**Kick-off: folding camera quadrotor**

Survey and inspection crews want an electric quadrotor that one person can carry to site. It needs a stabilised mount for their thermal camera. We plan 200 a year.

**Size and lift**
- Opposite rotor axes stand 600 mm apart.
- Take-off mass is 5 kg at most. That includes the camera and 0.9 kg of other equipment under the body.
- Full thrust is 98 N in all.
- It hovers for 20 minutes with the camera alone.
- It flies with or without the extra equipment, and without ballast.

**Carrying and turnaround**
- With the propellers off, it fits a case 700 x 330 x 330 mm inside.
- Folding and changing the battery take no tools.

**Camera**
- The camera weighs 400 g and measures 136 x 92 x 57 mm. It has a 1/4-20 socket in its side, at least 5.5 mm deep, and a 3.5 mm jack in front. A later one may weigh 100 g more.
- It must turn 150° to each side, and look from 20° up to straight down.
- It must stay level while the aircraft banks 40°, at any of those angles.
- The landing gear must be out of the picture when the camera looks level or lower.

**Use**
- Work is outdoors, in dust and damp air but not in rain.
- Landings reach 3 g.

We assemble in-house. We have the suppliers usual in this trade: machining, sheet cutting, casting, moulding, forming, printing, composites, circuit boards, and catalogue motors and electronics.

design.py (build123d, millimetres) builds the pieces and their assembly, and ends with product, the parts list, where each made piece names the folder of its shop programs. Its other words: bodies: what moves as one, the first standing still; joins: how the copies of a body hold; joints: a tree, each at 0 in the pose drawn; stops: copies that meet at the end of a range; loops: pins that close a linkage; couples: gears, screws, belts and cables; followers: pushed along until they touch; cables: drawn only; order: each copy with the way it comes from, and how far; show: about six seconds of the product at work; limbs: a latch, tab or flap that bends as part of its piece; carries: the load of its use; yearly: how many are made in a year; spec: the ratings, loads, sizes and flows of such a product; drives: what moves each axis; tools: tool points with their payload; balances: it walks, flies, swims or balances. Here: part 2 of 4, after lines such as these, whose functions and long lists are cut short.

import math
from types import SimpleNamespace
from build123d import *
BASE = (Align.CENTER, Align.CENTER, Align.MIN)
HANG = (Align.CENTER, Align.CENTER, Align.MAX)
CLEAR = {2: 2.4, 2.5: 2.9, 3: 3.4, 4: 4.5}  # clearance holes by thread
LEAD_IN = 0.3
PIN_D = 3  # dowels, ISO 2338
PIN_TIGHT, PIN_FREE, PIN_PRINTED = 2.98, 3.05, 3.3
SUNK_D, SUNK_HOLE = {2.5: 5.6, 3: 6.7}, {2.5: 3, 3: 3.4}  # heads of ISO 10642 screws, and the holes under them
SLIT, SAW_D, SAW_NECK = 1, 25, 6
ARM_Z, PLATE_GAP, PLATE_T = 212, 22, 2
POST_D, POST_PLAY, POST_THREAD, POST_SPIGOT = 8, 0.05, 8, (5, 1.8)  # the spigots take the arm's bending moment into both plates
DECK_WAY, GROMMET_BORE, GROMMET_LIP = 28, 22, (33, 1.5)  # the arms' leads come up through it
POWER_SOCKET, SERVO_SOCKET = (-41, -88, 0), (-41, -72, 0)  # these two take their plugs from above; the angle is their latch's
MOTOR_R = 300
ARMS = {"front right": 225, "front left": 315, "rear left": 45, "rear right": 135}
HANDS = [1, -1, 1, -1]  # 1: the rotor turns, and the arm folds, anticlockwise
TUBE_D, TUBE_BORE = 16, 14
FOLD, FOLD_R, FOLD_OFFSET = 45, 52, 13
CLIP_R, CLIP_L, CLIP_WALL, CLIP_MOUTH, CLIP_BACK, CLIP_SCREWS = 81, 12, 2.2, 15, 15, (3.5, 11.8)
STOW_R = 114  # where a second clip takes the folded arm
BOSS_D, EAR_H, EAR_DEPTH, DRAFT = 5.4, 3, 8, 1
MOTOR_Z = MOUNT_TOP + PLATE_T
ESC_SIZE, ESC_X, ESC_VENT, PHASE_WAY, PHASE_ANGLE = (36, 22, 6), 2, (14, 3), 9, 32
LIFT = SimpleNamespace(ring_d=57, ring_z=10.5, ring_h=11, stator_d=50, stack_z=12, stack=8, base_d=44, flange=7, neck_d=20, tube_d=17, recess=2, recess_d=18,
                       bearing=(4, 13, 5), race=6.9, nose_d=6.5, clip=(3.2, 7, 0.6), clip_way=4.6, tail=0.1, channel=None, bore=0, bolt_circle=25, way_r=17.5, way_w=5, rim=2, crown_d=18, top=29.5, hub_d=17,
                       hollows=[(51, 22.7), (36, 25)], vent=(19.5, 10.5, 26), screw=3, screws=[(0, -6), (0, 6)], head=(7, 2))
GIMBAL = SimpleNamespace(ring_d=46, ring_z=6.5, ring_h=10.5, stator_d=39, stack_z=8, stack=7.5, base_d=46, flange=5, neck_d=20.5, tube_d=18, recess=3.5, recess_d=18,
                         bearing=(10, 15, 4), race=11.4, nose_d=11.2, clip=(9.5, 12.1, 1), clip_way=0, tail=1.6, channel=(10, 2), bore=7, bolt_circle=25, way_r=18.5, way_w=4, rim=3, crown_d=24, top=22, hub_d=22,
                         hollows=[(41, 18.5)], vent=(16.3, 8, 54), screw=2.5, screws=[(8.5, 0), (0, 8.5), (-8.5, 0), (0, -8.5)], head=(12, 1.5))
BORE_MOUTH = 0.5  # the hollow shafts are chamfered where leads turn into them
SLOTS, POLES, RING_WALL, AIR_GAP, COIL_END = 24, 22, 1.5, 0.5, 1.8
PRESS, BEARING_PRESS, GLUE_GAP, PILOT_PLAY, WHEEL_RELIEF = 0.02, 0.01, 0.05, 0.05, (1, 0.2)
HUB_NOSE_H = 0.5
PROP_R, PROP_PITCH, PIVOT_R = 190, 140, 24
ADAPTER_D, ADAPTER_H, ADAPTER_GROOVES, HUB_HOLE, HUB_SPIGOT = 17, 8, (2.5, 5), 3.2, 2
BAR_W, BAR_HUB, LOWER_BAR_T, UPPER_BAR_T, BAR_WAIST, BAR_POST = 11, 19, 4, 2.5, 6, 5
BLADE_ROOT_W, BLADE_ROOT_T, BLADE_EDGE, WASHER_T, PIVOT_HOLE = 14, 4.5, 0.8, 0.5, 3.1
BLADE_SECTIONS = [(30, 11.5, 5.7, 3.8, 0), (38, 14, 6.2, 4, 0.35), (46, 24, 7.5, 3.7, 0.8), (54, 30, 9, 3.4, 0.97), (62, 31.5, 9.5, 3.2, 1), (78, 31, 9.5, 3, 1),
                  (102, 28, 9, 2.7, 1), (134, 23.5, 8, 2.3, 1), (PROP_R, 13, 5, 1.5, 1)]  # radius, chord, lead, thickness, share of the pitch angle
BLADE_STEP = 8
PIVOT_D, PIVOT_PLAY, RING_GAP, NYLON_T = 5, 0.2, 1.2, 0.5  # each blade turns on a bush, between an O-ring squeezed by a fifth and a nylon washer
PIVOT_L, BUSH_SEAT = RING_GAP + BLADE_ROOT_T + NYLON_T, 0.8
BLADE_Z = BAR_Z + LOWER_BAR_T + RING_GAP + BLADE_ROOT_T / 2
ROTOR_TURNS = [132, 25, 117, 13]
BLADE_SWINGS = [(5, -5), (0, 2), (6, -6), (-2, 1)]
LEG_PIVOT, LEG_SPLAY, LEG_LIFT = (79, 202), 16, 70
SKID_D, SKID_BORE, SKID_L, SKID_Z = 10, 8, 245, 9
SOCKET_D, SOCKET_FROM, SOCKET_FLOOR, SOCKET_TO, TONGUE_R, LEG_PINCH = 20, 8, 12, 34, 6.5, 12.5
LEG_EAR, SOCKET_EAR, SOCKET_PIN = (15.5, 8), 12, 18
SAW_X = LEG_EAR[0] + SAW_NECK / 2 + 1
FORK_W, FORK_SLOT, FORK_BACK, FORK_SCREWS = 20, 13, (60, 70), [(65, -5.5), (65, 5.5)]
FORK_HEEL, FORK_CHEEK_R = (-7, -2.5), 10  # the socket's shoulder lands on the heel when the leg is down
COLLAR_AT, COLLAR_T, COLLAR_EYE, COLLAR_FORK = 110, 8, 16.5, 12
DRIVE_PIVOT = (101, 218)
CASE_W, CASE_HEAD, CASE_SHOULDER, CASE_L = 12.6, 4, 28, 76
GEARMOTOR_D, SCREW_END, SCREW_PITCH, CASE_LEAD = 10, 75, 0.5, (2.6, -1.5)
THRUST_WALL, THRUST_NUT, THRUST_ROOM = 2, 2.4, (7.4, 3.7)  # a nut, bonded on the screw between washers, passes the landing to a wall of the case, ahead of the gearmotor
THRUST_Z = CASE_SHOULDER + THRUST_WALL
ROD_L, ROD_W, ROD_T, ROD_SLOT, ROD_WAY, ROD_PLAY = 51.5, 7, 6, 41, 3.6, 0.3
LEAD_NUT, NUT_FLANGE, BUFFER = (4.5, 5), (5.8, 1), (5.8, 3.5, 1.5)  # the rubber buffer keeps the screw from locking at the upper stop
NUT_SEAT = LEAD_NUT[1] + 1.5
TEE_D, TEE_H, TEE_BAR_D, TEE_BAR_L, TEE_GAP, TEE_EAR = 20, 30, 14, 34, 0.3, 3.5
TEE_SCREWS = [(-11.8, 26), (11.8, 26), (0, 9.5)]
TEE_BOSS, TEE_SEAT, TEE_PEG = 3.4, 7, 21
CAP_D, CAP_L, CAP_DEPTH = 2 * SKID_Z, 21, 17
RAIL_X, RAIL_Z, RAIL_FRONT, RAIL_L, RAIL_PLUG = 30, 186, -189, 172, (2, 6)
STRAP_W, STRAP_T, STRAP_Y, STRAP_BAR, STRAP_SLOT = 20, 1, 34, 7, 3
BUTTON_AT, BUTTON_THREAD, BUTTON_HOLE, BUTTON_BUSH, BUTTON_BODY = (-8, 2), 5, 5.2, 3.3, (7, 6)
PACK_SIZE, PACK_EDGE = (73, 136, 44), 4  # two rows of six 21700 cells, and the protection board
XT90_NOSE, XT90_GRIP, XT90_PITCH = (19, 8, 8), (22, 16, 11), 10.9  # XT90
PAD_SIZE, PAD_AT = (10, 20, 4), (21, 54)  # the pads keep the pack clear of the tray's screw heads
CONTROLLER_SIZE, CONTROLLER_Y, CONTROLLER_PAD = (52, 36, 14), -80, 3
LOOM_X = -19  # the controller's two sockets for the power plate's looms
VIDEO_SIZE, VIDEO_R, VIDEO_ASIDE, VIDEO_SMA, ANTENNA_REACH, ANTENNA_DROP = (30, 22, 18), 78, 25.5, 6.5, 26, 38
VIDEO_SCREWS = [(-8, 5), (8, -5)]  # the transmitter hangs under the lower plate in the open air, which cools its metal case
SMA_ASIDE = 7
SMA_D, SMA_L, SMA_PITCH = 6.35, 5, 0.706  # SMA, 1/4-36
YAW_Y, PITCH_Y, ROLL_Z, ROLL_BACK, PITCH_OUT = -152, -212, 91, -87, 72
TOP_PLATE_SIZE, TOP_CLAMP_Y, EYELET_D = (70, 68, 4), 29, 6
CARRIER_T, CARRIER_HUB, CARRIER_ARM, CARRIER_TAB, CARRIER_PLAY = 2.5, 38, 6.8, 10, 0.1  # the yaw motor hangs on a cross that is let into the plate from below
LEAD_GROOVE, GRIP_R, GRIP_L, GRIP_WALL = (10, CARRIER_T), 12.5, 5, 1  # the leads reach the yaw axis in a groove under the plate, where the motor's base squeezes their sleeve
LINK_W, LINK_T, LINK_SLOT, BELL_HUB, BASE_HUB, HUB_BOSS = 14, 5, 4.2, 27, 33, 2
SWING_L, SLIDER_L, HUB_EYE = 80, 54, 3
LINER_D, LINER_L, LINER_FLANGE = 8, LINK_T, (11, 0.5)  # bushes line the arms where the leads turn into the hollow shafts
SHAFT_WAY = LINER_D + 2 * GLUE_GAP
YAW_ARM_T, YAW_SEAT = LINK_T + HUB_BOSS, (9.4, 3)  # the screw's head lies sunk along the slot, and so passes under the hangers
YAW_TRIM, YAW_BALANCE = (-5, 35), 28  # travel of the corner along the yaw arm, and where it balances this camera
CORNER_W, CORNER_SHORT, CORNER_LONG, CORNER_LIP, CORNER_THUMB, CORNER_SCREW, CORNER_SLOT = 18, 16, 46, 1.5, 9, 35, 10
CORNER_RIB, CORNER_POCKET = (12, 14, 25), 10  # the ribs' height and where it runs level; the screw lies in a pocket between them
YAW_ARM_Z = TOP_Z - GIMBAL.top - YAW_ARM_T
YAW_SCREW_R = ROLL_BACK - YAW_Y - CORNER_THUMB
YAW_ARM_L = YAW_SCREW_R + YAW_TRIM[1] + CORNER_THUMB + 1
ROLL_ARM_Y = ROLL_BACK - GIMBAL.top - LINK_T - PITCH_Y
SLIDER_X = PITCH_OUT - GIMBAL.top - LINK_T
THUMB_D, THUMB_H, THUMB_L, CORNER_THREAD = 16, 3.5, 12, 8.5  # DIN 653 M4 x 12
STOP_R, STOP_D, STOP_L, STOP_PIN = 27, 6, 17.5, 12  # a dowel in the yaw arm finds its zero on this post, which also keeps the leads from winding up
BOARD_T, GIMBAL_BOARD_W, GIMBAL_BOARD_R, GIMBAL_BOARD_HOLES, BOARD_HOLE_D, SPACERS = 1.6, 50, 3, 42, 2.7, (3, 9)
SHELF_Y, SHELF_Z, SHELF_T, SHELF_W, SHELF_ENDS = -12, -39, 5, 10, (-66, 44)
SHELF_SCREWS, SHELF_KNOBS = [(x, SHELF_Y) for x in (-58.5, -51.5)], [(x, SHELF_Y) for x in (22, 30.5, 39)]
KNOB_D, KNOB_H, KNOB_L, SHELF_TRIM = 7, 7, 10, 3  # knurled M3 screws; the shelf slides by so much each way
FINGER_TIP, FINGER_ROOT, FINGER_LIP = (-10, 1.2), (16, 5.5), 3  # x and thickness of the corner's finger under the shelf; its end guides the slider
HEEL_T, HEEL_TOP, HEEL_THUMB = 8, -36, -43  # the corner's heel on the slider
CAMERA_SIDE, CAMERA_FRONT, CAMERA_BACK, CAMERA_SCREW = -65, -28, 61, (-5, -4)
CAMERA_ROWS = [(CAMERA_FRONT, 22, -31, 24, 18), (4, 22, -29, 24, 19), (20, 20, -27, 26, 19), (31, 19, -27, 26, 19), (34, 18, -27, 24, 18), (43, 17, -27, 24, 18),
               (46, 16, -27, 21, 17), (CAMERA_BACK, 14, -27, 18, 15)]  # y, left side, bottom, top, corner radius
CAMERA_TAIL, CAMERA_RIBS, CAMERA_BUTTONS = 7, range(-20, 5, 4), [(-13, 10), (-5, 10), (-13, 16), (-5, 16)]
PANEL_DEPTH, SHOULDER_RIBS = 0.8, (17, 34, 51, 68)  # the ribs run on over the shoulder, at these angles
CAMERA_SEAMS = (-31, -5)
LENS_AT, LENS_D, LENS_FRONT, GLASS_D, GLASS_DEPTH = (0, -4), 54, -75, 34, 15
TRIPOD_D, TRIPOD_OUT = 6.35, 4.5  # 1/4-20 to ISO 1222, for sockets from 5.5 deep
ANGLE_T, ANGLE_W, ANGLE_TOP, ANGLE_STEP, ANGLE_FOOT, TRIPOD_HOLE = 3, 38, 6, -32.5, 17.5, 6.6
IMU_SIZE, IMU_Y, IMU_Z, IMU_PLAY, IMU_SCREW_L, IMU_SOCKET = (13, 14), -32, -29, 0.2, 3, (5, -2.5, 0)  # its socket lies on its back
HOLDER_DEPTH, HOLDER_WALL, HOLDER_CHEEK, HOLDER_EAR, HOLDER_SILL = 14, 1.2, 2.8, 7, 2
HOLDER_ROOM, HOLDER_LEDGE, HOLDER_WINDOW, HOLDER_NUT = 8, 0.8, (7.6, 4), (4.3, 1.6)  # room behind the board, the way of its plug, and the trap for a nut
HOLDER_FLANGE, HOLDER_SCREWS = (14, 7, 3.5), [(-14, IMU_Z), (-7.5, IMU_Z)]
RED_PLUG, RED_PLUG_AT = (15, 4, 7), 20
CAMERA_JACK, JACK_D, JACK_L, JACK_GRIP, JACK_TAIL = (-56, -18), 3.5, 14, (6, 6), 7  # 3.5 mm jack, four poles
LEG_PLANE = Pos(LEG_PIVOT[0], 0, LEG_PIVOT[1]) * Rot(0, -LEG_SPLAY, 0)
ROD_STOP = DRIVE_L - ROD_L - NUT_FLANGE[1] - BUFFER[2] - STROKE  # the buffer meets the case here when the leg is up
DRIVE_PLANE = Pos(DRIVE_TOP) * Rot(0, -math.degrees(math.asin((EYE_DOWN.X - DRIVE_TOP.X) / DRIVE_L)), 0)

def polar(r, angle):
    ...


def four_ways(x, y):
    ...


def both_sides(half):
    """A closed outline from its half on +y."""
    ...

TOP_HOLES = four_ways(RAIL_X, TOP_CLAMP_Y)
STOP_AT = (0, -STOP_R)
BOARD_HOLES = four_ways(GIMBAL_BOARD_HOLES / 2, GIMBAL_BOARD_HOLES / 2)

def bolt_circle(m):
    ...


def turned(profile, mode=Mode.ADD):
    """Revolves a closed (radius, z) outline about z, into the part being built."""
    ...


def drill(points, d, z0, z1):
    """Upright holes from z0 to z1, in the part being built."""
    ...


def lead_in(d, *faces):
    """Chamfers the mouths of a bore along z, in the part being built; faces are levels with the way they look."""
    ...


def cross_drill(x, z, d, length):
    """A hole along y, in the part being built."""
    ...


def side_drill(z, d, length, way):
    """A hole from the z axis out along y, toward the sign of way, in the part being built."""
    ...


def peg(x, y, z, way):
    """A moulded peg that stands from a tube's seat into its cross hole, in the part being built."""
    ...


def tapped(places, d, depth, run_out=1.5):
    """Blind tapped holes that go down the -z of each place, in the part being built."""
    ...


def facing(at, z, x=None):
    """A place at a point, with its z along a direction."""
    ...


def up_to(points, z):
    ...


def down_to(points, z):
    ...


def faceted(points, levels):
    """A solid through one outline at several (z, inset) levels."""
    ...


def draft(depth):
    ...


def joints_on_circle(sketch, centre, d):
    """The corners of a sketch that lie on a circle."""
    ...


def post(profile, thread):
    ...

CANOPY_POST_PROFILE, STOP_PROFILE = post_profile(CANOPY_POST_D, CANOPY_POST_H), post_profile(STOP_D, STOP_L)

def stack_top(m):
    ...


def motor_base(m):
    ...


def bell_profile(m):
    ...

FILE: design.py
def motor_bell(m):
    r, width, span = m.vent
    with BuildPart() as bell:
        turned([(m.bearing[0] / 2, stack_top(m)), *bell_profile(m), (m.bearing[0] / 2, m.top)])
        for d, z in m.hollows:
            turned([(m.hub_d / 2, 0), (d / 2, 0), (d / 2, z), (m.hub_d / 2, z)], Mode.SUBTRACT)
        turned([(m.nose_d / 2, 0), (m.hub_d / 2, 0), (m.hub_d / 2, stack_top(m) + HUB_NOSE_H), (m.nose_d / 2, stack_top(m) + HUB_NOSE_H)], Mode.SUBTRACT)  # only the nose bears, on the inner ring
        with BuildSketch():
            for angle in range(45, 360, 90):
                SlotArc(Edge.make_circle(r, start_angle=angle - span / 2, end_angle=angle + span / 2), width)
        extrude(amount=m.top, mode=Mode.SUBTRACT)
        drill(m.screws, m.screw, 0, m.top)
    return bell.part


def shaft_profile(m):
    r, groove, seat = m.bearing[0] / 2, m.clip[0] / 2, m.recess - m.clip[2] - 0.05
    head, top, (width, depth) = m.head[0] / 2, m.top + m.head[1], WHEEL_RELIEF
    return [(r - 0.2, m.tail), (r, m.tail + 0.2), (r, seat), (groove, seat), (groove, m.recess), (r, m.recess), (r, stack_top(m)), (r + PRESS / 2, stack_top(m) + 0.5),
            (r + PRESS / 2, m.top - width), (r - depth, m.top - width), (r - depth, m.top), (head, m.top), (head, top - LEAD_IN), (head - LEAD_IN, top)]


def motor_shaft(m):
    r, top, c = m.bore / 2, m.top + m.head[1], BORE_MOUTH
    inside = [(r + c, top), (r, top - c), (r, m.tail + c), (r + c, m.tail)] if m.bore else [(0, top), (0, m.tail)]
    with BuildPart() as shaft:
        turned(shaft_profile(m) + inside)
    return shaft.part


def stator(m):
    """Laminated core with its 24 coils."""
    yoke, shoe = m.neck_d / 2 + 2, m.stator_d / 2 - 1
    inner = max(yoke + 0.5, shoe - 10)
    coil_w = 2 * math.pi * inner / SLOTS - 0.3
    with BuildPart() as wound:
        with BuildSketch(Plane.XY.offset(m.stack_z)):
            Circle(m.stator_d / 2)
            Circle((m.tube_d + GLUE_GAP) / 2, mode=Mode.SUBTRACT)
        extrude(amount=m.stack)
        with Locations((0, 0, m.stack_z + m.stack / 2)):
            with PolarLocations((inner + shoe) / 2, SLOTS):
                Box(shoe - inner, coil_w, m.stack + 2 * COIL_END)
    return wound.part


def magnet_ring(m):
    """Steel ring with its 22 magnets."""
    back, face = m.ring_d / 2 - RING_WALL, m.stator_d / 2 + AIR_GAP
    with BuildPart() as ring:
        turned([(back, m.ring_z), (m.ring_d / 2, m.ring_z), (m.ring_d / 2, m.ring_z + m.ring_h), (back, m.ring_z + m.ring_h)])
        with Locations((0, 0, m.stack_z - 0.3)):
            with PolarLocations(face, POLES):
                Box(back - face + 0.1, 0.8 * 2 * math.pi * face / POLES, m.stack, align=(Align.MIN, Align.CENTER, Align.MIN))
    return ring.part


def make_motor_base():
    return motor_base(LIFT)


def make_motor_bell():
    return motor_bell(LIFT)


def make_motor_shaft():
    return motor_shaft(LIFT)


def make_gimbal_motor_base():
    return motor_base(GIMBAL)


def make_gimbal_motor_bell():
    return motor_bell(GIMBAL)


def make_gimbal_motor_shaft():
    return motor_shaft(GIMBAL)


# ---------------------------------------------------------------- propellers

def make_prop_adapter():
    with BuildPart() as adapter:
        Cylinder(ADAPTER_D / 2, ADAPTER_H, align=BASE)
        chamfer(adapter.edges().filter_by(GeomType.CIRCLE), LEAD_IN)
        for z in ADAPTER_GROOVES:
            turned([(ADAPTER_D / 2 - 0.3, z), (ADAPTER_D / 2, z), (ADAPTER_D / 2, z + 1), (ADAPTER_D / 2 - 0.3, z + 1)], Mode.SUBTRACT)
        drill([(0, 0)], LIFT.head[0] + PILOT_PLAY, 0, ADAPTER_H)  # pilots on the shaft's head
        drill(LIFT.screws, HUB_HOLE, 0, ADAPTER_H)
    return adapter.part


def make_lower_bar():
    with BuildPart() as bar:
        with BuildSketch() as outline:
            SlotCenterToCenter(2 * PIVOT_R, BAR_W)
            Circle(BAR_HUB / 2)
            fillet([v for v in joints_on_circle(outline, (0, 0), BAR_HUB) if abs(v.Y) > 1], 6)
            with Locations((-14.5, 0), (14.5, 0)):
                SlotOverall(9, 4.5, mode=Mode.SUBTRACT)
        extrude(amount=LOWER_BAR_T)
        Cylinder(BAR_POST / 2, LOWER_BAR_T + PIVOT_L - 0.2, align=BASE)
        Cylinder(LIFT.head[0] / 2, HUB_SPIGOT, align=HANG)  # pilots in the adapter
        chamfer(bar.edges().sort_by(Axis.Z)[0], LEAD_IN)
        drill(LIFT.screws, HUB_HOLE, 0, LOWER_BAR_T)
        drill([(-PIVOT_R, 0), (PIVOT_R, 0)], 3, 0, LOWER_BAR_T)
        drill([(-PIVOT_R, 0), (PIVOT_R, 0)], PIVOT_D + PILOT_PLAY, LOWER_BAR_T - BUSH_SEAT, LOWER_BAR_T)  # seats of the bushes
    return bar.part


def make_upper_bar():
    with BuildPart() as bar:
        with BuildSketch() as outline:
            Rectangle(2 * PIVOT_R, BAR_WAIST)
            with Locations((-PIVOT_R, 0), (PIVOT_R, 0)):
                Circle(BAR_W / 2)
            fillet([v for v in outline.vertices() if abs(abs(v.Y) - BAR_WAIST / 2) < 0.001], 6)
        extrude(amount=UPPER_BAR_T)
        drill([(-PIVOT_R, 0), (PIVOT_R, 0)], PIVOT_HOLE, 0, UPPER_BAR_T)
    return bar.part


def make_blade_bush():
    r, bore = PIVOT_D / 2, PIVOT_HOLE / 2
    with BuildPart() as bush:
        turned([(bore, -BUSH_SEAT), (r, -BUSH_SEAT), (r, PIVOT_L - LEAD_IN), (r - LEAD_IN, PIVOT_L), (bore, PIVOT_L)])
    return bush.part


def blade_rows():
    between = [[u + (v - u) * (r - a[0]) / (b[0] - a[0]) for u, v in zip(a, b)] for a, b in zip(BLADE_SECTIONS, BLADE_SECTIONS[1:]) for r in range(a[0], b[0], BLADE_STEP)]
    return between + BLADE_SECTIONS[-1:]


def blade_angle(r, share):
    return share * math.atan(PROP_PITCH / (2 * math.pi * r))


def airfoil(r, chord, lead, thickness, share, hand):
    """A cambered section with a small land at each edge, set to the pitch angle at its radius."""
    angle = blade_angle(r, share)
    swell, camber = (thickness - BLADE_EDGE) / 2, 0.025 * chord * share
    shape = [(0, 0), (0.04, 0.5), (0.14, 0.87), (0.32, 1), (0.55, 0.82), (0.8, 0.42), (1, 0)]

    def side(way):
        return [Vector(r - PIVOT_R, hand * (lead - t * chord) * math.cos(angle), (lead - t * chord) * math.sin(angle) + 4 * camber * t * (1 - t) + way * (BLADE_EDGE / 2 + swell * h)) for t, h in shape]

    back, face, steps = side(1), side(-1), [math.sqrt(t) for t, _ in shape]
    return Wire([Edge.make_spline(back, parameters=steps), Edge.make_line(back[-1], face[-1]), Edge.make_spline(face, parameters=steps), Edge.make_line(face[0], back[0])])


def blade(hand):
    with BuildPart() as vane:
        add(Solid.make_loft([airfoil(*row, hand) for row in blade_rows()]))
        with BuildSketch():
            with Locations((2.5, 0)):
                SlotCenterToCenter(5, BLADE_ROOT_W)
        extrude(amount=BLADE_ROOT_T / 2, both=True)
        drill([(0, 0)], PIVOT_D + PIVOT_PLAY, -BLADE_ROOT_T, BLADE_ROOT_T)
    return vane.part


def make_blade_ccw():
    return blade(1)


def make_blade_cw():
    return blade(-1)


# ---------------------------------------------------------------- legs

def make_leg_fork():
    """Drawn as it stands on the +x side, from the arm plane."""
    (px, pz), (ax, az), top = (LEG_PIVOT[0], LEG_PIVOT[1] - ARM_Z), (DRIVE_PIVOT[0], DRIVE_PIVOT[1] - ARM_Z), PLATE_GAP / 2
    heel = [(p.X, p.Z - ARM_Z) for p in ((LEG_PLANE * Pos(x, 0, -SOCKET_FROM)).position for x in FORK_HEEL)]
    with BuildPart() as fork:
        with BuildSketch(Plane.XZ) as outline:
            with BuildLine():
                Polyline((ax, top), (FORK_BACK[0], top), (FORK_BACK[0], -top), (px - TONGUE_R, -top), *heel)
                RadiusArc(heel[1], (px + TONGUE_R, -top), -FORK_CHEEK_R)
                FilletPolyline((px + TONGUE_R, -top), (px + TONGUE_R, 2 * az - top), (ax, 2 * az - top), radius=4.2)
                RadiusArc((ax, 2 * az - top), (ax, top), az - top)
            make_face()
            fillet(outline.vertices().sort_by_distance((px - TONGUE_R, -top))[0], 4.2)
        extrude(amount=FORK_W / 2, both=True)
        with Locations((FORK_BACK[1], 0, 0)):
            Box(50, FORK_SLOT, 50, align=(Align.MIN, Align.CENTER, Align.CENTER), mode=Mode.SUBTRACT)
        cross_drill(px, pz, PIN_TIGHT, FORK_W)
        cross_drill(ax, az, PIN_TIGHT, FORK_W)
        tapped(up_to(FORK_SCREWS, top) + down_to(FORK_SCREWS, -top), 3, POST_THREAD)
    return fork.part


def clamp_ring(radius):
    """The outline of a leg clamp, with its ear toward -x."""
    with BuildSketch(mode=Mode.PRIVATE) as outline:
        Circle(SOCKET_D / 2)
        Rectangle(LEG_EAR[0], LEG_EAR[1], align=(Align.MAX, Align.CENTER))
        fillet([v for v in joints_on_circle(outline, (0, 0), SOCKET_D) if v.X < 0 and abs(v.Y) > 1], radius)
    return outline.sketch


def pinch(z, slit_to):
    """Sawn slit and M2.5 screw hole of a leg clamp, in the part being built; the screw comes from -y."""
    with Locations((-SAW_X, 0, slit_to)):
        Cylinder(SAW_D / 2, SLIT, rotation=(90, 0, 0), mode=Mode.SUBTRACT)
        Box(SAW_D, SLIT, 30, align=HANG, mode=Mode.SUBTRACT)
    cross_drill(-LEG_PINCH, z, 2.5, 16)
    with Locations((-LEG_PINCH, 0, z)):
        Cylinder(CLEAR[2.5] / 2, 5, rotation=(90, 0, 0), align=BASE, mode=Mode.SUBTRACT)
    with Locations((-LEG_PINCH, -LEG_EAR[1] / 2, z)):
        Cylinder(2.5, 5, rotation=(90, 0, 0), align=BASE, mode=Mode.SUBTRACT)  # spot face


def make_leg_socket():
    """Hangs from its pivot along -z."""
    ring = clamp_ring(4.2)
    with BuildPart() as socket:
        extrude(Pos(0, 0, -SOCKET_TO) * ring, SOCKET_EAR)
        with Locations((0, 0, -SOCKET_FROM)):
            Cylinder(SOCKET_D / 2, SOCKET_TO - SOCKET_FROM - SOCKET_EAR, align=HANG)
        with BuildSketch(Plane.XZ):
            Circle(TONGUE_R)
            Rectangle(2 * TONGUE_R, SOCKET_FROM, align=(Align.CENTER, Align.MAX))
        extrude(amount=FORK_SLOT / 2 - 0.1, both=True)
        drill([(0, 0)], TUBE_D, -SOCKET_TO, -SOCKET_FLOOR)
        lead_in(TUBE_D, (-SOCKET_TO, -1))
        cross_drill(0, 0, PIN_FREE, FORK_W)
        side_drill(-SOCKET_PIN, PIN_TIGHT, SOCKET_D, -1)
        pinch(SOCKET_EAR / 2 - SOCKET_TO, SOCKET_EAR - SOCKET_TO)
    return socket.part


def make_leg_collar():
    ring = clamp_ring(2.2)
    with BuildPart() as collar:
        with BuildSketch() as outline:
            add(ring)
            Rectangle(COLLAR_EYE + 4, COLLAR_FORK, align=(Align.MIN, Align.CENTER))
            fillet([v for v in joints_on_circle(outline, (0, 0), SOCKET_D) if v.X > 0], 2.2)
            with Locations((COLLAR_EYE + 4, 0)):
                RectangleRounded(2 * (COLLAR_EYE + 4 - SOCKET_D / 2 - 1), ROD_W + 0.2, 2.2, mode=Mode.SUBTRACT)
            chamfer([v for v in outline.vertices().group_by(Axis.X)[-1] if abs(v.Y) < ROD_W * 0.6], 0.6)
            Circle(TUBE_D / 2, mode=Mode.SUBTRACT)
        extrude(amount=COLLAR_T / 2, both=True)
        lead_in(TUBE_D, (COLLAR_T / 2, 1), (-COLLAR_T / 2, -1))
        cross_drill(COLLAR_EYE, 0, PIN_TIGHT, COLLAR_FORK)
        side_drill(0, PIN_TIGHT, SOCKET_D, -1)
        pinch(0, COLLAR_T)
    return collar.part


def make_retract_case():
    """Hangs from its pivot along -z."""
    guide, (room, height) = (ROD_T + ROD_PLAY, ROD_W + ROD_PLAY), THRUST_ROOM

    def octagon(w, h, c):
        return both_sides([(w / 2, h / 2 - c), (w / 2 - c, h / 2), (c - w / 2, h / 2), (-w / 2, h / 2 - c)])

    with BuildPart() as case:
        add(faceted(octagon(CASE_W, CASE_W, 2.6), [(-CASE_SHOULDER - 16, 1.7), (-CASE_SHOULDER - 12, 0), (CASE_HEAD - 1, 0), (CASE_HEAD, 0.3)]))
        add(faceted(octagon(guide[0] + 3, guide[1] + 3, 1), [(-CASE_L, 0), (-CASE_SHOULDER, 0)]))
        drill([(0, 0)], GEARMOTOR_D + 0.3, -CASE_SHOULDER, CASE_HEAD)
        with BuildSketch(Plane.XY.offset(-THRUST_Z)):
            with Locations((-CASE_W / 2, 0)):
                SlotCenterToCenter(CASE_W, room)
        extrude(amount=-height, mode=Mode.SUBTRACT)  # the thrust nut and its washers go in from the leg's side
        drill([(0, 0)], ROD_WAY, -CASE_L, 0)
        with Locations((0, 0, CASE_LEAD[1])):
            Cylinder(CASE_LEAD[0] / 2, CASE_W, rotation=(0, 90, 0), align=BASE, mode=Mode.SUBTRACT)  # the motor's leads
        with Locations((0, 0, -ROD_STOP)):
            Box(*guide, CASE_L, align=HANG, mode=Mode.SUBTRACT)
        cross_drill(0, 0, PIN_PRINTED, CASE_W)
    return case.part


def make_retract_plug():
    with BuildPart() as plug:
        Cylinder(GEARMOTOR_D / 2, 2 * CASE_HEAD)
        chamfer(plug.edges().filter_by(GeomType.CIRCLE), LEAD_IN)
        cross_drill(0, 0, PIN_PRINTED, CASE_W)
        with Locations((GEARMOTOR_D / 2, 0, 0)):
            Box(4.6, 3, 2 * CASE_HEAD, mode=Mode.SUBTRACT)  # the motor's leads
    return plug.part


def make_retract_rod():
    """Stands on its eye; the lead nut is bonded into its top."""
    with BuildPart() as rod:
        with BuildSketch(Plane.XZ):
            Circle(ROD_T / 2)
            Rectangle(ROD_T, ROD_L, align=(Align.CENTER, Align.MIN))
        extrude(amount=ROD_W / 2, both=True)
        with BuildSketch(Plane.YZ):
            with Locations((0, ROD_L - LEAD_NUT[1] - ROD_SLOT / 2)):
                SlotOverall(ROD_SLOT, ROD_WAY, rotation=90)
        extrude(amount=ROD_T, both=True, mode=Mode.SUBTRACT)
        drill([(0, 0)], LEAD_NUT[0] + GLUE_GAP, ROD_L - NUT_SEAT, ROD_L)
        cross_drill(0, 0, PIN_FREE, ROD_W)
    return rod.part


NUT_PROFILE = [(NUT_FLANGE[0] / 2, -NUT_FLANGE[1]), (NUT_FLANGE[0] / 2, 0), (LEAD_NUT[0] / 2, 0), (LEAD_NUT[0] / 2, LEAD_NUT[1] - LEAD_IN), (LEAD_NUT[0] / 2 - LEAD_IN, LEAD_NUT[1])]


def make_lead_nut():
    """M3; its flange passes the landing to the rod"""
    with BuildPart() as lead_nut:
        turned([(1.5, -NUT_FLANGE[1]), *NUT_PROFILE, (1.5, LEAD_NUT[1])])
    return lead_nut.part


def tee_outside():
    """Half a tee on its parting face: the skid lies along x, the leg along y."""
    with BuildPart() as outside:
        revolve(Face(Wire.make_polygon([(0, -5.5), (2.5, -5), (TEE_D / 2 - 1, 3), (TEE_D / 2, 8), (TEE_D / 2, TEE_H - 7), (TEE_D / 2 + 0.6, TEE_H - 6.5), (TEE_D / 2 + 0.6, TEE_H), (0, TEE_H + 0.3)])), Axis.Y)
        revolve(Face(Wire.make_polygon([(-TEE_BAR_L / 2 - 0.2, 0), (-TEE_BAR_L / 2, TEE_BAR_D / 2), (TEE_BAR_L / 2, TEE_BAR_D / 2), (TEE_BAR_L / 2 + 0.2, 0)])), Axis.X)
        with Locations(*TEE_SCREWS[:2]):
            Cone(3.2, 3.2 - draft(TEE_EAR), TEE_EAR, align=BASE)
        split(bisect_by=Plane.XY.offset(TEE_GAP), keep=Keep.TOP)
    return outside.part


def make_tee_half():
    outside = tee_outside()
    with BuildPart() as tee:
        add(outside)
        Cylinder(SKID_D / 2 + GLUE_GAP, 2 * TEE_BAR_L, rotation=(0, 90, 0), mode=Mode.SUBTRACT)
        revolve(Face(Wire.make_polygon([(0, 6.5), (TUBE_D / 2 - 1, 6.7), (TUBE_D / 2, 8.5), (TUBE_D / 2, 2 * TEE_H), (0, 2 * TEE_H)])), Axis.Y, mode=Mode.SUBTRACT)
        with Locations((*TEE_SCREWS[2], TEE_GAP)):
            Cone(TEE_BOSS, TEE_BOSS + draft(TUBE_D / 2), TUBE_D / 2, align=BASE)  # the leg stands on this boss
        peg(0, TEE_PEG, TUBE_D / 2, -1)
        for at, z in zip(TEE_SCREWS, (TEE_EAR, TEE_EAR, TEE_SEAT)):
            with BuildSketch(Plane.XY.offset(z)):
                with Locations(at):
                    RegularPolygon(2.1, 6, major_radius=False)  # takes a head, or holds a nut
            extrude(amount=TEE_D / 2, taper=-DRAFT, mode=Mode.SUBTRACT)
        drill(TEE_SCREWS, CLEAR[2], 0, TEE_D)
    return tee.part


def make_skid_cap():
    r, grip = CAP_D / 2, SKID_D / 2 - 0.1
    with BuildPart() as cap:
        turned([(grip + 0.5, 0), (r - 2.5, 0), (r - 2, 4), (r - 0.5, 4.5), (r, 5.5), (r, 9), (r - 0.5, 10), (r - 1.5, 10.5), (r - 1.6, CAP_L - 2), (r - 3.5, CAP_L), (0, CAP_L), (0, CAP_DEPTH), (grip, CAP_DEPTH), (grip, 1)])
    return cap.part


# ---------------------------------------------------------------- gimbal

SUNK_HOLES = [*[polar(GIMBAL.bolt_circle / 2, a) for a in range(45, 360, 90)], STOP_AT]


def carrier_outline(play=0.0):
    """A hub with an arm to each corner of the plate, and a tab for the stop."""
    with BuildSketch(mode=Mode.PRIVATE) as outline:
        Circle(CARRIER_HUB / 2 + play)
        for x, y in TOP_HOLES[:2]:
            SlotCenterPoint((0, 0), (x, y), CARRIER_ARM + 2 * play)
        SlotCenterPoint((0, STOP_AT[1] / 2), STOP_AT, CARRIER_TAB + 2 * play)
        fillet([v for v in joints_on_circle(outline, (0, 0), CARRIER_HUB + 2 * play) if abs(v.Y) > 1], 2.5 - play)
    return outline.sketch


def lead_groove():
    with BuildSketch(mode=Mode.PRIVATE) as groove:
        SlotCenterPoint((0, TOP_PLATE_SIZE[1] / 2), (0, 0), LEAD_GROOVE[0])
    return groove.sketch


def make_gimbal_plate():
    pocket, groove = carrier_outline(CARRIER_PLAY), lead_groove()
    with BuildPart() as plate:
        with BuildSketch():
            RectangleRounded(*TOP_PLATE_SIZE[:2], 3)
        extrude(amount=TOP_PLATE_SIZE[2])
        extrude(pocket, CARRIER_T, mode=Mode.SUBTRACT)
        extrude(groove, LEAD_GROOVE[1], mode=Mode.SUBTRACT)
        drill([(0, 0)], EYELET_D + 2 * GLUE_GAP, 0, TOP_PLATE_SIZE[2])
        drill(TOP_HOLES, CLEAR[3], 0, TOP_PLATE_SIZE[2])
    return plate.part

def make_yaw_carrier():
    """Rests on the four rail clamps, under the plate's screws"""
    outline, groove = carrier_outline(), lead_groove()
    with BuildPart() as carrier:
        extrude(outline, CARRIER_T)
        extrude(groove, CARRIER_T, mode=Mode.SUBTRACT)
        drill(TOP_HOLES, CLEAR[3], 0, CARRIER_T)
        with Locations(*up_to(SUNK_HOLES, CARRIER_T)):
            CounterSinkHole(SUNK_HOLE[3] / 2, SUNK_D[3] / 2, counter_sink_angle=90)
    return carrier.part


def make_yaw_stop():
    return post(STOP_PROFILE, 3)


def link_outline(hub, length):
    """A bar along +x with a round hub."""
    with BuildSketch(mode=Mode.PRIVATE) as outline:
        Circle(hub / 2)
        with Locations((length / 2, 0)):
            RectangleRounded(length, LINK_W, 3)
        fillet([v for v in joints_on_circle(outline, (0, 0), hub) if v.X > 0 and abs(v.Y) > 1], 4)
    return outline.sketch


def bell_link(length, slot, way, thickness=LINK_T):
    """A slotted arm that a motor's bell turns; slot is where its slot begins and ends, and way the hole on the axis."""
    outline, top = link_outline(BELL_HUB, length), LINK_T + HUB_BOSS
    with BuildPart() as link:
        extrude(outline, thickness)
        Cylinder(BELL_HUB / 2 - 1, top, align=BASE)
        with BuildSketch():
            with Locations((sum(slot) / 2, 0)):
                SlotOverall(slot[1] - slot[0], LINK_SLOT)
        extrude(amount=thickness, mode=Mode.SUBTRACT)
        drill([(0, 0)], GIMBAL.head[0] + PILOT_PLAY, 0, GIMBAL.head[1] + 0.5)  # pilots on the shaft's head
        drill([(0, 0)], way, 0, top)
        lead_in(way, (top, 1))
        drill(GIMBAL.screws, CLEAR[2.5], 0, top)
        drill(GIMBAL.screws, 5, top - 3, top)
    return link.part


YAW_SLOT = [YAW_SCREW_R + trim for trim in YAW_TRIM]  # where the screw stands at each end


def make_yaw_arm():
    link, (near, far) = bell_link(YAW_ARM_L, (YAW_SLOT[0] - 2, YAW_SLOT[1] + 2), SHAFT_WAY, YAW_ARM_T), YAW_SLOT
    with BuildPart() as arm:
        add(link)
        with BuildSketch():
            with Locations(((near + far) / 2, 0)):
                SlotCenterToCenter(far - near, YAW_SEAT[0])
        extrude(amount=YAW_SEAT[1], mode=Mode.SUBTRACT)
        drill([(STOP_R, 0)], PIN_TIGHT, 0, YAW_ARM_T)
    return arm.part


def make_swing_arm():
    return bell_link(SWING_L, (38, SWING_L - 4), HUB_EYE)


def make_pitch_slider():
    return bell_link(SLIDER_L, (26, SLIDER_L - 4), SHAFT_WAY)


def base_link(reach, ears):
    """An arm that carries a motor's base, reach from the corner that holds it."""
    outline = link_outline(BASE_HUB, reach - 2)
    with BuildPart() as link:
        with BuildSketch() as plan:
            add(outline)
            if ears:
                for angle in (45, 135):
                    SlotCenterToCenter(math.sqrt(2) * GIMBAL_BOARD_HOLES, 7, rotation=angle)
                offset(amount=2.2)
                offset(amount=-2.2)  # rounds the roots of the ears
        extrude(amount=LINK_T)
        drill([(0, 0)], SHAFT_WAY, 0, LINK_T)
        lead_in(SHAFT_WAY, (LINK_T, 1))
        drill(bolt_circle(GIMBAL), CLEAR[3], 0, LINK_T)
        drill([(reach - CORNER_SCREW, 0)], 4, 0, LINK_T)
        if ears:
            drill(BOARD_HOLES, 2.5, 0, LINK_T)
    return link.part


def make_upright():
    return base_link(YAW_ARM_Z - ROLL_Z, True)


def make_pitch_arm():
    return base_link(ROLL_ARM_Y, False)


def make_corner():
    """Joins two arms at a right angle: one lies on y = 0, the other on x = 0, each between two lips."""
    lip, (rib, start, end) = CORNER_LIP, CORNER_RIB
    with BuildPart() as corner:
        with BuildSketch() as outline:
            Polygon((lip, lip), (-CORNER_SHORT, lip), (-CORNER_SHORT, -9), (-rib, -start), (-rib, -end), (-LINK_T - 1, -CORNER_LONG), (lip, -CORNER_LONG), align=None)
            fillet(outline.vertices().filter_by_position(Axis.Y, -end, -9), 4)
        extrude(amount=CORNER_W / 2, both=True)
        Box(100, 10, LINK_W + 0.1, align=(Align.CENTER, Align.MIN, Align.CENTER), mode=Mode.SUBTRACT)
        Box(10, 100, LINK_W + 0.1, align=(Align.MIN, Align.CENTER, Align.CENTER), mode=Mode.SUBTRACT)
        tapped([facing((-CORNER_THUMB, 0, 0), (0, 1, 0))], 4, CORNER_THREAD)
        with BuildSketch(Plane.YZ):
            with Locations((-CORNER_SCREW, 0)):
                SlotCenterToCenter(CORNER_SLOT, LINK_SLOT)
        extrude(amount=-LINK_T, mode=Mode.SUBTRACT)
        with BuildSketch(Plane.YZ.offset(-LINK_T)):
            with Locations((-CORNER_SCREW - CORNER_SLOT / 2, 0)):
                SlotCenterToCenter(2 * CORNER_SLOT, CORNER_POCKET)
        extrude(amount=-rib, mode=Mode.SUBTRACT)
    return corner.part


def make_shelf_corner():
    """Drawn about the pitch axis: a heel on the slider, and a slim finger on which the shelf is clamped."""
    (tip, tip_t), (root, root_t), top, end = FINGER_TIP, FINGER_ROOT, SHELF_Z - SHELF_T, SLIDER_X + FINGER_LIP
    first, last = SHELF_KNOBS[0][0], SHELF_KNOBS[-1][0]
    with BuildPart() as corner:
        with BuildSketch(Plane.XZ.offset(LINK_W / 2)):
            Polygon((tip, top), (tip, top - tip_t), (root, top - root_t), (end, top - root_t), (end, top), align=None)
        extrude(amount=SHELF_W)
        with Locations((SLIDER_X, 0, HEEL_TOP)):
            Box(HEEL_T, LINK_W, HEEL_TOP - top + root_t, align=(Align.MAX, Align.CENTER, Align.MAX))
        with Locations((SLIDER_X, 0, HEEL_THUMB)):
            Cylinder(2, HEEL_T, rotation=(0, -90, 0), align=BASE, mode=Mode.SUBTRACT)
        with BuildSketch(Plane.XY.offset(top)):
            with Locations(((first + last) / 2, SHELF_Y)):
                SlotCenterToCenter(last - first + 2 * SHELF_TRIM, CLEAR[3])
        extrude(amount=-root_t, mode=Mode.SUBTRACT)
    return corner.part


def make_camera_shelf():
    left, right = SHELF_ENDS
    with BuildPart() as shelf:
        with BuildSketch():
            with Locations(((left + right) / 2, SHELF_Y)):
                RectangleRounded(right - left, SHELF_W, 2)
        extrude(amount=SHELF_T)
        drill(SHELF_SCREWS, CLEAR[3], 0, SHELF_T)
        drill(SHELF_KNOBS, 3, 0, SHELF_T)
    return shelf.part


def make_camera_bracket():
    """Drawn about the pitch axis; its foot stands on the shelf."""
    inner, outer, foot, toe = CAMERA_SIDE, CAMERA_SIDE - ANGLE_T, SHELF_Z + ANGLE_T, CAMERA_SIDE + ANGLE_FOOT
    with BuildPart() as bracket:
        with BuildSketch(Plane.XZ.offset(-SHELF_Y)) as section:
            Polygon((inner, ANGLE_TOP), (outer, ANGLE_TOP), (outer, SHELF_Z), (toe, SHELF_Z), (toe, foot), (inner, foot), align=None)
            fillet(section.vertices().sort_by_distance((inner, foot))[0], ANGLE_T)
            fillet(section.vertices().sort_by_distance((outer, SHELF_Z))[0], 2 * ANGLE_T)
        extrude(amount=SHELF_W / 2, both=True)
        with Locations((inner, CAMERA_SCREW[0], ANGLE_TOP)):
            Box(ANGLE_T, ANGLE_W, ANGLE_TOP - ANGLE_STEP, align=(Align.MAX, Align.CENTER, Align.MAX))
        drill(SHELF_SCREWS, CLEAR[3], SHELF_Z, foot)
        with BuildSketch(Plane.YZ.offset(inner)):
            with Locations(CAMERA_SCREW):
                Circle(TRIPOD_HOLE / 2)  # 1/4-20 tripod screw
            with Locations(*HOLDER_SCREWS):
                Circle(1)
        extrude(amount=-ANGLE_T, mode=Mode.SUBTRACT)
    return bracket.part


def make_gimbal_controller():
    with BuildPart() as board:
        with BuildSketch():
            RectangleRounded(GIMBAL_BOARD_W, GIMBAL_BOARD_W, GIMBAL_BOARD_R)
        extrude(amount=BOARD_T)
        drill(BOARD_HOLES, BOARD_HOLE_D, 0, BOARD_T)
    return board.part


def make_controller_guard():
    half, (length, width, _) = GIMBAL_BOARD_W / 2, RED_PLUG
    with BuildPart() as guard:
        with BuildSketch() as outline:
            Rectangle(GIMBAL_BOARD_W, GIMBAL_BOARD_W)
            with Locations((half, -half)):
                Rectangle(length, width, align=Align.MAX)  # the ear on which the supply's plug lies
            fillet(outline.vertices().filter_by(lambda corner: corner.X < 0 or corner.Y > 0), GIMBAL_BOARD_R)
            fillet(outline.vertices().filter_by(lambda corner: corner.X > 0 > corner.Y), GIMBAL_BOARD_R / 2)
        extrude(amount=PLATE_T)
        drill(BOARD_HOLES, BOARD_HOLE_D, 0, PLATE_T)
    return guard.part


def make_sensor_holder():
    """A block drawn about the back of its board, which lies between two ears; a set screw in the outer one pinches it."""
    (w, h), (length, width, t) = IMU_SIZE, HOLDER_FLANGE
    inner, outer, height = w / 2 + HOLDER_WALL, -w / 2 - IMU_PLAY - HOLDER_CHEEK, h + 2 * (IMU_PLAY + HOLDER_WALL)
    with BuildPart() as holder:
        with Locations(((inner + outer) / 2, 0, 0)):
            Box(inner - outer, height, HOLDER_DEPTH, align=HANG)
        chamfer(holder.edges().filter_by(Axis.Z).group_by(Axis.X)[0], 0.6)
        with Locations((inner, -height / 2, 0)):
            Box(inner + w / 2, HOLDER_WALL, HOLDER_SILL, align=(Align.MAX, Align.MIN, Align.MIN))
            Box(HOLDER_WALL, height, HOLDER_SILL, align=(Align.MAX, Align.MIN, Align.MIN))
        for x, thickness in ((outer, HOLDER_CHEEK), (w / 2, HOLDER_WALL)):
            with BuildSketch(Plane.YZ.offset(x)):
                with Locations((0, BOARD_T / 2)):
                    Circle(HOLDER_EAR / 2)
            extrude(amount=thickness)
        with Locations((inner, 0, -HOLDER_DEPTH)):
            Box(t, width, length, align=(Align.MAX, Align.CENTER, Align.MAX))
        Box(w - 2 * HOLDER_LEDGE, h - 2 * HOLDER_LEDGE, HOLDER_ROOM, align=HANG, mode=Mode.SUBTRACT)
        with Locations((w / 2, IMU_SOCKET[1], 0)):
            Box(4, *HOLDER_WINDOW, align=HANG, mode=Mode.SUBTRACT)
        with BuildSketch(Plane.YZ):
            with Locations((0, BOARD_T / 2)):
                Circle(CLEAR[2] / 2)
        extrude(amount=outer, mode=Mode.SUBTRACT)
        with BuildSketch(Plane.YZ):
            with Locations((0, BOARD_T / 2)):
                RegularPolygon(HOLDER_NUT[0] / 2, 6, major_radius=False)
        extrude(amount=-w / 2 - IMU_PLAY - HOLDER_NUT[1], mode=Mode.SUBTRACT)
        with BuildSketch(Plane.YZ.offset(inner)):
            with Locations(*[(z - IMU_Z, IMU_Y - y) for y, z in HOLDER_SCREWS]):
                Circle(CLEAR[2] / 2)
        extrude(amount=-t, mode=Mode.SUBTRACT)
    return holder.part


def make_inertial_board():
    with BuildPart() as board:
        with BuildSketch():
            RectangleRounded(*IMU_SIZE, 1)
        extrude(amount=BOARD_T)
    return board.part


# ---------------------------------------------------------------- bought parts

def tube(d, bore, length):
    with BuildPart() as part:
        Cylinder(d / 2, length, align=BASE)
        drill([(0, 0)], bore, 0, length)
    return part.part


def drilled_tube(length, *holes):
    """An arm or leg tube; each cross hole is (z, its angle from x)."""
    plain = tube(TUBE_D, TUBE_BORE, length)
    with BuildPart() as part:
        add(plain)
        with Locations(*[Pos(0, 0, z) * Rot(0, 0, angle) for z, angle in holes]):
            Cylinder(PIN_FREE / 2, 2 * TUBE_D, rotation=(0, 90, 0), mode=Mode.SUBTRACT)
    return part.part


def cased(size, edge=1.0, sockets=()):
    """A box; each socket is (the middle of its block, its size)."""
    with BuildPart() as part:
        Box(*size, align=BASE)
        if edge:
            fillet(part.edges(), edge)
        for at, block in sockets:
            with Locations(at):
                Box(*block)
    return part.part


def screw(kind, d, length):
    """A standard screw, or a 1/4-20 tripod screw, with its drive recess."""
    head_d, head_h, key = {("ISO4762", 2): (3.8, 2, 1.5), ("ISO4762", 2.5): (4.5, 2.5, 2), ("ISO4762", 3): (5.5, 3, 2.5), ("ISO7380", 2.5): (4.7, 1.4, 1.5), ("ISO7380", 3): (5.7, 1.65, 2),
                           ("ISO7380", 4): (7.6, 2.2, 2.5), ("ISO7045", 4): (8, 3.1, 0), ("TAPPING", 2.2): (4.2, 1.8, 0), ("tripod", TRIPOD_D): (12, 3.5, 0)}[kind, d]
    r, tip = head_d / 2, 1.7 if kind == "TAPPING" else 0.12 * d
    crown = [(r, head_h - 0.3), (r - 0.3, head_h)] if kind in ("ISO4762", "tripod") else [(r, 0.3 * head_h), (0.85 * r, 0.7 * head_h), (0.5 * r, head_h)]
    with BuildPart() as part:
        turned([(0, -length), (max(d / 2 - tip, 0.2), -length), (d / 2, tip - length), (d / 2, 0), (r, 0), *crown, (0, head_h)])
        with BuildSketch(Plane.XY.offset(head_h)):
            if key:
                RegularPolygon(key / 2, 6, major_radius=False)
            elif kind == "tripod":
                Rectangle(head_d, 1.6)
            else:
                Rectangle(r, 0.15 * head_d)
                Rectangle(0.15 * head_d, r)
        extrude(amount=-0.55 * head_h, mode=Mode.SUBTRACT)
    return part.part


def sunk_screw(d, length):
    """ISO 10642, from the top of its head."""
    r, head = d / 2, SUNK_D[d] / 2
    with BuildPart() as part:
        turned([(0, -length), (r - 0.3, -length), (r, 0.3 - length), (r, r - head), (head, 0), (0, 0)])
        with BuildSketch():
            RegularPolygon(d / 3, 6, major_radius=False)
        extrude(amount=-1.1, mode=Mode.SUBTRACT)
    return part.part


def set_screw(length):
    """ISO 4026 M2, from its socket end."""
    with BuildPart() as part:
        turned([(0, -length), (0.7, -length), (1, 0.3 - length), (1, 0), (0, 0)])
        with BuildSketch():
            RegularPolygon(0.45, 6, major_radius=False)
        extrude(amount=-0.8, mode=Mode.SUBTRACT)
    return part.part


def broaching_standoff(d, barrel, knurl):
    (body, height), (shank, depth) = barrel, knurl
    with BuildPart() as part:
        turned([(d / 2, -depth), (shank / 2, -depth), (shank / 2, 0), (body / 2, 0), (body / 2, height), (d / 2, height)])
    return part.part


def deck_grommet():
    r, seat, lip, h = GROMMET_BORE / 2, DECK_WAY / 2, GROMMET_LIP[0] / 2, GROMMET_LIP[1]
    with BuildPart() as part:
        turned([(r + 1, -h), (lip, -h), (lip, 0), (seat, 0), (seat, PLATE_T), (lip, PLATE_T), (lip, PLATE_T + h), (r + 1, PLATE_T + h), (r, PLATE_T), (r, 0)])
    return part.part


def rail_plug():
    (head, depth), r, grip = RAIL_PLUG, SKID_D / 2, SKID_BORE / 2 + 0.1
    with BuildPart() as part:
        turned([(0, -head), (r - 1.5, -head), (r, 1 - head), (r, 0), (grip, 0), (grip, depth - 1), (grip - 0.6, depth), (0, depth)])
    return part.part


def knurled_screw(d, length, head_d, head_h, edge):
    with BuildPart() as part:
        Cylinder(head_d / 2, head_h, align=BASE)
        chamfer(part.edges().filter_by(GeomType.CIRCLE), edge)
        Cylinder(d / 2, length, align=HANG)
        chamfer(part.edges().group_by(Axis.Z)[0], d / 8)
    return part.part


def o_ring(bore, cord):
    with BuildPart() as part:
        Torus((bore + cord) / 2, cord / 2)
    return part.part


def lead_sleeve():
    with BuildPart() as part:
        with BuildSketch():
            SlotOverall(PHASE_WAY + 0.1, LIFT.way_w + 0.1, rotation=PHASE_ANGLE + 90)
            offset(amount=-0.6, mode=Mode.SUBTRACT)
        extrude(amount=PLATE_T + LIFT.flange + 1)
    return part.part


def tube_grommet():
    with BuildPart() as part:
        turned([(5.5, -1), (TUBE_D / 2, -1), (TUBE_D / 2, 0), (TUBE_BORE / 2 + 0.1, 0), (TUBE_BORE / 2 + 0.1, 4), (TUBE_BORE / 2 - 0.5, 5), (5.5, 5)])
    return part.part


def nut(d, across_flats, height):
    with BuildPart() as part:
        with BuildSketch():
            RegularPolygon(across_flats / 2, 6, major_radius=False)
            Circle(d / 2, mode=Mode.SUBTRACT)
        extrude(amount=height)
    return part.part


def dowel(length):
    with BuildPart() as part:
        Cylinder(PIN_D / 2, length, align=BASE)
        chamfer(part.edges().filter_by(GeomType.CIRCLE), LEAD_IN)
    return part.part


def outer_ring(m):
    (_, d, w), land, race = m.bearing, m.bearing[1] / 2 - 0.8, m.race / 2 + 0.02
    with BuildPart() as part:
        turned([(race, 0.3), (land, 0.3), (land, 0), (d / 2, 0), (d / 2, w), (land, w), (land, w - 0.3), (race, w - 0.3)])
    return part.part


def e_clip(m):
    groove, d, t = m.clip
    with BuildPart() as part:
        with BuildSketch():
            Circle(d / 2)
            Circle(groove / 2, mode=Mode.SUBTRACT)
            Polygon((0, -0.42 * groove), (d, -0.5 * groove), (d, 0.5 * groove), (0, 0.42 * groove), align=None, mode=Mode.SUBTRACT)
        extrude(amount=t)
    return part.part


def snap_ring(m):
    groove, d, t = m.clip
    with BuildPart() as part:
        turned([(groove / 2, 0), (d / 2, 0), (d / 2, t), (groove / 2, t)])
        Box(d, 1.5, t, align=(Align.MIN, Align.CENTER, Align.MIN), mode=Mode.SUBTRACT)
    return part.part


def pack():
    """The XT90 socket is let into its rear end."""
    with BuildPart() as part:
        Box(*PACK_SIZE, align=BASE)
        fillet(part.edges(), PACK_EDGE)
        with Locations((0, (PACK_SIZE[1] - XT90_NOSE[1]) / 2, PACK_SIZE[2] / 2)):
            Box(*XT90_NOSE, mode=Mode.SUBTRACT)
    return part.part


def pack_plug():
    """Goes in along +y."""
    with BuildPart() as part:
        Box(*XT90_GRIP, align=(Align.CENTER, Align.MAX, Align.CENTER))
        chamfer(part.edges().filter_by(Axis.Y).group_by(Axis.X)[0], 2.5)
        Box(XT90_NOSE[0] + PRESS, XT90_NOSE[1] - 0.5, XT90_NOSE[2] + PRESS, align=(Align.CENTER, Align.MIN, Align.CENTER))
    return part.part


def strap():
    """Goes round the pack, and over the bar at each edge of its tray."""
    width, _, height = PACK_SIZE
    with BuildPart() as part:
        with BuildSketch(mode=Mode.PRIVATE) as held:
            Rectangle(width, height + PAD_SIZE[2] + PLATE_T, align=(Align.CENTER, Align.MIN))
            fillet(held.vertices().group_by(Axis.Y)[0], PACK_EDGE)
            with Locations((0, height)):
                Rectangle(width - 2 * STRAP_BAR, height, align=(Align.CENTER, Align.MIN), mode=Mode.SUBTRACT)
        with BuildSketch(Plane.XZ):
            add(held.sketch)
            offset(amount=STRAP_T)
            add(held.sketch, mode=Mode.SUBTRACT)
        extrude(amount=STRAP_W / 2, both=True)
    return part.part


def flight_controller():
    _, l, h = CONTROLLER_SIZE
    looms = [((LOOM_X, y - CONTROLLER_Y, h), (4, width, 3)) for (_, y, _), width in ((POWER_SOCKET, 10), (SERVO_SOCKET, 15))]
    front = [((x, -l / 2, h / 2), (width, 3, 4)) for x, width in ((-3, 5), (4, 7), (18, 9))]
    top = [((x, 12, h), (width, 4, 3)) for x, width in ((1, 9), (BUTTON_AT[0], 5))]
    return cased(CONTROLLER_SIZE, 2, looms + front + top)


def safety_button():
    """Goes in from under the roof, with its nut outside, so that its plug passes neither hole nor nut."""
    (d, h), r = BUTTON_BODY, BUTTON_THREAD / 2
    with BuildPart() as part:
        turned([(0, -h), (d / 2, -h), (d / 2, 0), (r, 0), (r, BUTTON_BUSH), (1.5, BUTTON_BUSH), (1.5, BUTTON_BUSH + 1.2), (0, BUTTON_BUSH + 1.2)])
    return part.part


def sma_plug():
    """The antenna's plug and swivel, along z from the transmitter."""
    with BuildPart() as part:
        Cylinder(3.4, ANTENNA_REACH - 4, align=BASE)
        with BuildSketch():
            RegularPolygon(4, 6, major_radius=False)
        extrude(amount=8)
        drill([(0, 0)], SMA_D, 0, SMA_L + 1)
    return part.part


def video_transmitter():
    with BuildPart() as part:
        Box(*VIDEO_SIZE, align=BASE)
        fillet(part.edges(), 1)
        with Locations((VIDEO_SIZE[0] / 2, -SMA_ASIDE, VIDEO_SIZE[2] - VIDEO_SMA)):
            Cylinder(SMA_D / 2, SMA_L, rotation=(0, 90, 0), align=BASE)
        with Locations(*[(-VIDEO_SIZE[0] / 2, y, VIDEO_SIZE[2] - VIDEO_SMA) for y in (-4, 4)]):
            Box(3, 6, 4)  # sockets of the camera and the supply
        drill(VIDEO_SCREWS, CLEAR[2.5], 0, VIDEO_SIZE[2])
    return part.part


def antenna_whip():
    with BuildPart() as part:
        turned([(0, -ANTENNA_DROP), (2.3, -ANTENNA_DROP), (3.2, 1.5 - ANTENNA_DROP), (3.4, -8), (4, -4), (4, 2), (2.5, 4), (0, 4)])
    return part.part


def camera_body():
    """A ribbed monocular that steps down toward its tail, drawn about the pitch axis."""
    (lens_x, lens_z), r = LENS_AT, LENS_D / 2
    with BuildPart() as part:
        for y, left, bottom, top, radius in CAMERA_ROWS:
            with BuildSketch(Plane.XZ.offset(-y)) as section:
                Polygon((CAMERA_SIDE, bottom), (left, bottom), (left, top - 5), (CAMERA_SIDE, top), align=None)
                fillet(section.vertices().group_by(Axis.Y)[0], 8)
                fillet(section.vertices().sort_by(Axis.Y)[-2:], radius)
        loft(ruled=True)
        with BuildSketch(Plane.XY) as plan:
            Polygon((CAMERA_SIDE - 0.5, LENS_FRONT), (30, LENS_FRONT), (30, CAMERA_BACK + 0.5), (CAMERA_SIDE - 0.5, CAMERA_BACK + 0.5), align=None)
            fillet(plan.vertices().group_by(Axis.Y)[-1], CAMERA_TAIL)
        extrude(amount=40, both=True, mode=Mode.INTERSECT)
        with Locations(*[(CAMERA_SIDE, 40, z) for z in CAMERA_RIBS]):
            Box(1.6, 46, 1.2, mode=Mode.SUBTRACT)  # grip ribs
        for angle in SHOULDER_RIBS:
            ends = [(CAMERA_SIDE + radius + u, y, top - 1.06 * radius + v) for y, _, _, top, radius in CAMERA_ROWS[1:] for u, v in [polar(radius, 180 - angle)]]
            for a, b in zip(map(Vector, ends), map(Vector, ends[1:])):
                with Locations(facing((a + b) / 2, b - a)):
                    Cylinder(0.7, (b - a).length + 0.4, mode=Mode.SUBTRACT)
        with Locations(*[(CAMERA_SIDE + 2.5 + 0.6 * (z - 10), y, z) for y, z in CAMERA_BUTTONS]):
            Sphere(2.6)
        front = Plane.XZ.offset(-CAMERA_FRONT)
        barrel = CAMERA_FRONT - LENS_FRONT
        outline = [(0, -1), (r, -1), (r, 4), (r - 0.6, 5), (r - 0.6, barrel - 8), (r, barrel - 6), (r, barrel - 1), (r - 1, barrel),
                   (r - 4, barrel), (r - 6, barrel - 7), (GLASS_D / 2, barrel - 9), (GLASS_D / 2, barrel - GLASS_DEPTH), (0, barrel - GLASS_DEPTH)]
        add(front * Pos(lens_x, lens_z) * Solid.revolve(Plane.XZ * Face(Wire.make_polygon(outline)), 360, Axis.Z))
        with Locations(front * Pos(-48, 9)):
            Cylinder(12, 1.5, align=BASE)
            Cone(10.5, 9, 5, align=BASE)  # control knob
            with Locations((0, 0, 5)):
                Cone(9, 5.5, 2.5, align=BASE)
        with Locations(front * Pos(-46, -18)):
            Box(28, 16, 2 * PANEL_DEPTH, mode=Mode.SUBTRACT)  # socket panel
            Cylinder(4, 12, mode=Mode.SUBTRACT)
        with Locations(front * Pos(-46, -18, -1)):
            Cylinder(1, 6, align=HANG)  # the pin of the charging socket
        with Locations(front * Pos(*CAMERA_JACK, -PANEL_DEPTH)):
            Cylinder(JACK_D / 2, JACK_L + 1, align=HANG, mode=Mode.SUBTRACT)
        with Locations(front * Pos(CAMERA_SEAMS[0], CAMERA_SEAMS[1])):
            Box(40, 0.8, 1, align=(Align.MAX, Align.CENTER, Align.CENTER), mode=Mode.SUBTRACT)  # seams under the knob and beside the lens
            Box(0.8, 60, 1, mode=Mode.SUBTRACT)
        with Locations((CAMERA_SIDE, *CAMERA_SCREW)):
            Cylinder(TRIPOD_D / 2, 7, rotation=(0, 90, 0), align=BASE, mode=Mode.SUBTRACT)  # 1/4-20 tripod socket
    return part.part


def camera_plug():
    """An elbowed jack plug; it goes in along +y, and its lead leaves downward."""
    d, length = JACK_GRIP
    with BuildPart() as part:
        Cylinder(d / 2, length, rotation=(90, 0, 0), align=BASE)
        Cylinder((JACK_D + PRESS) / 2, JACK_L, rotation=(-90, 0, 0), align=BASE)
        with Locations((0, -length / 2, 0)):
            Cone(1.4, 2.2, JACK_TAIL, align=HANG)
    return part.part


def camera_glass():
    with BuildPart() as part:
        with BuildSketch(Plane.XZ):
            with BuildLine():
                Polyline((0, 6), (0, 0), (GLASS_D / 2, 0), (GLASS_D / 2, 2))
                TangentArc((0, 6), (GLASS_D / 2, 2), tangent=(1, 0))
            make_face()
        revolve(axis=Axis.Z)
    return part.part


def eyelet():
    """Lines the hole through which the leads are pushed down the yaw shaft."""
    depth = TOP_PLATE_SIZE[2] - LEAD_GROOVE[1]
    with BuildPart() as part:
        turned([(1.5, -depth), (EYELET_D / 2, -depth), (EYELET_D / 2, 0), (4, 0), (4, 0.5), (3, 1), (1.5, 1)])
    return part.part


def lead_bush():
    r, (flange, t) = GIMBAL.bore / 2, LINER_FLANGE
    with BuildPart() as part:
        turned([(r, -LINER_L), (LINER_D / 2, -LINER_L), (LINER_D / 2, 0), (flange / 2, 0), (flange / 2, t), (r, t)])
        fillet(part.edges().group_by(Axis.Z)[-1].sort_by(SortBy.RADIUS)[0], t)
    return part.part


def cable_tie(w, t, bundles):
    """Drawn tight round a bar along x, and the leads that lie on it."""
    points, reach = four_ways(w / 2, t / 2), w / 2
    for side, span, height in bundles:
        out = (t if side % 180 else w) / 2 + height
        points += [tuple(Vector(out, s * span / 2).rotate(Axis.Z, side))[:2] for s in (-1, 1)]
        reach = reach if side else out
    with BuildSketch(mode=Mode.PRIVATE) as held:
        Polygon(*sorted(points, key=lambda p: math.atan2(p[1], p[0])), align=None)
    with BuildPart() as part:
        with BuildSketch(Plane.YZ):
            add(held.sketch)
            offset(amount=1)
            with Locations((reach + 2.5, 0)):
                Rectangle(4, 4.5)
            add(held.sketch, mode=Mode.SUBTRACT)
        extrude(amount=1.25, both=True)
    return part.part


def lead_grip():
    """A sleeve round the yaw leads, along y."""
    with BuildPart() as part:
        with BuildSketch(Plane.XZ):
            SlotOverall(LEAD_GROOVE[0] + 0.1, LEAD_GROOVE[1] + GIMBAL.channel[1] + 0.1)
            offset(amount=-GRIP_WALL, mode=Mode.SUBTRACT)
        extrude(amount=GRIP_L / 2, both=True)
    return part.part


# ---------------------------------------------------------------- where things stand

ARM = [Rot(0, 0, angle) * Pos(0, 0, ARM_Z) for angle in ARMS.values()]
ROOT = [arm * facing((FOLD_R, 0, 0), (hand, 0, 0), (0, hand, 0)) for arm, hand in zip(ARM, HANDS)]
CLIP = [root * Pos(0, 0, hand * (CLIP_R - FOLD_R)) for root, hand in zip(ROOT, HANDS)]
CLIP += [root * Pos(-FOLD_OFFSET, 0, 0) * Rot(0, hand * FOLD, 0) * Pos(FOLD_OFFSET, 0, hand * (STOW_R - FOLD_R)) * Rot(0, 180, 0) for root, hand in zip(ROOT, HANDS)]
MOUNT = [arm * Pos(MOTOR_R, 0, 0) for arm in ARM]
MOTOR = [mount * Pos(0, 0, MOTOR_Z) for mount in MOUNT]
ROTOR = [Pos(motor.position) * Rot(0, 0, turn) for motor, turn in zip(MOTOR, ROTOR_TURNS)]
PIVOT = [rotor * Rot(0, 0, end) * Pos(PIVOT_R, 0, BLADE_Z) * Rot(0, 0, swing) for rotor, swings in zip(ROTOR, BLADE_SWINGS) for end, swing in zip((0, 180), swings)]
BUSH = [pivot * Pos(0, 0, -BLADE_ROOT_T / 2 - RING_GAP) for pivot in PIVOT]
SIDES = {"left": 0, "right": 180}
LEG = [Rot(0, 0, angle) * LEG_PLANE for angle in SIDES.values()]
DRIVE = [Rot(0, 0, angle) * DRIVE_PLANE for angle in SIDES.values()]
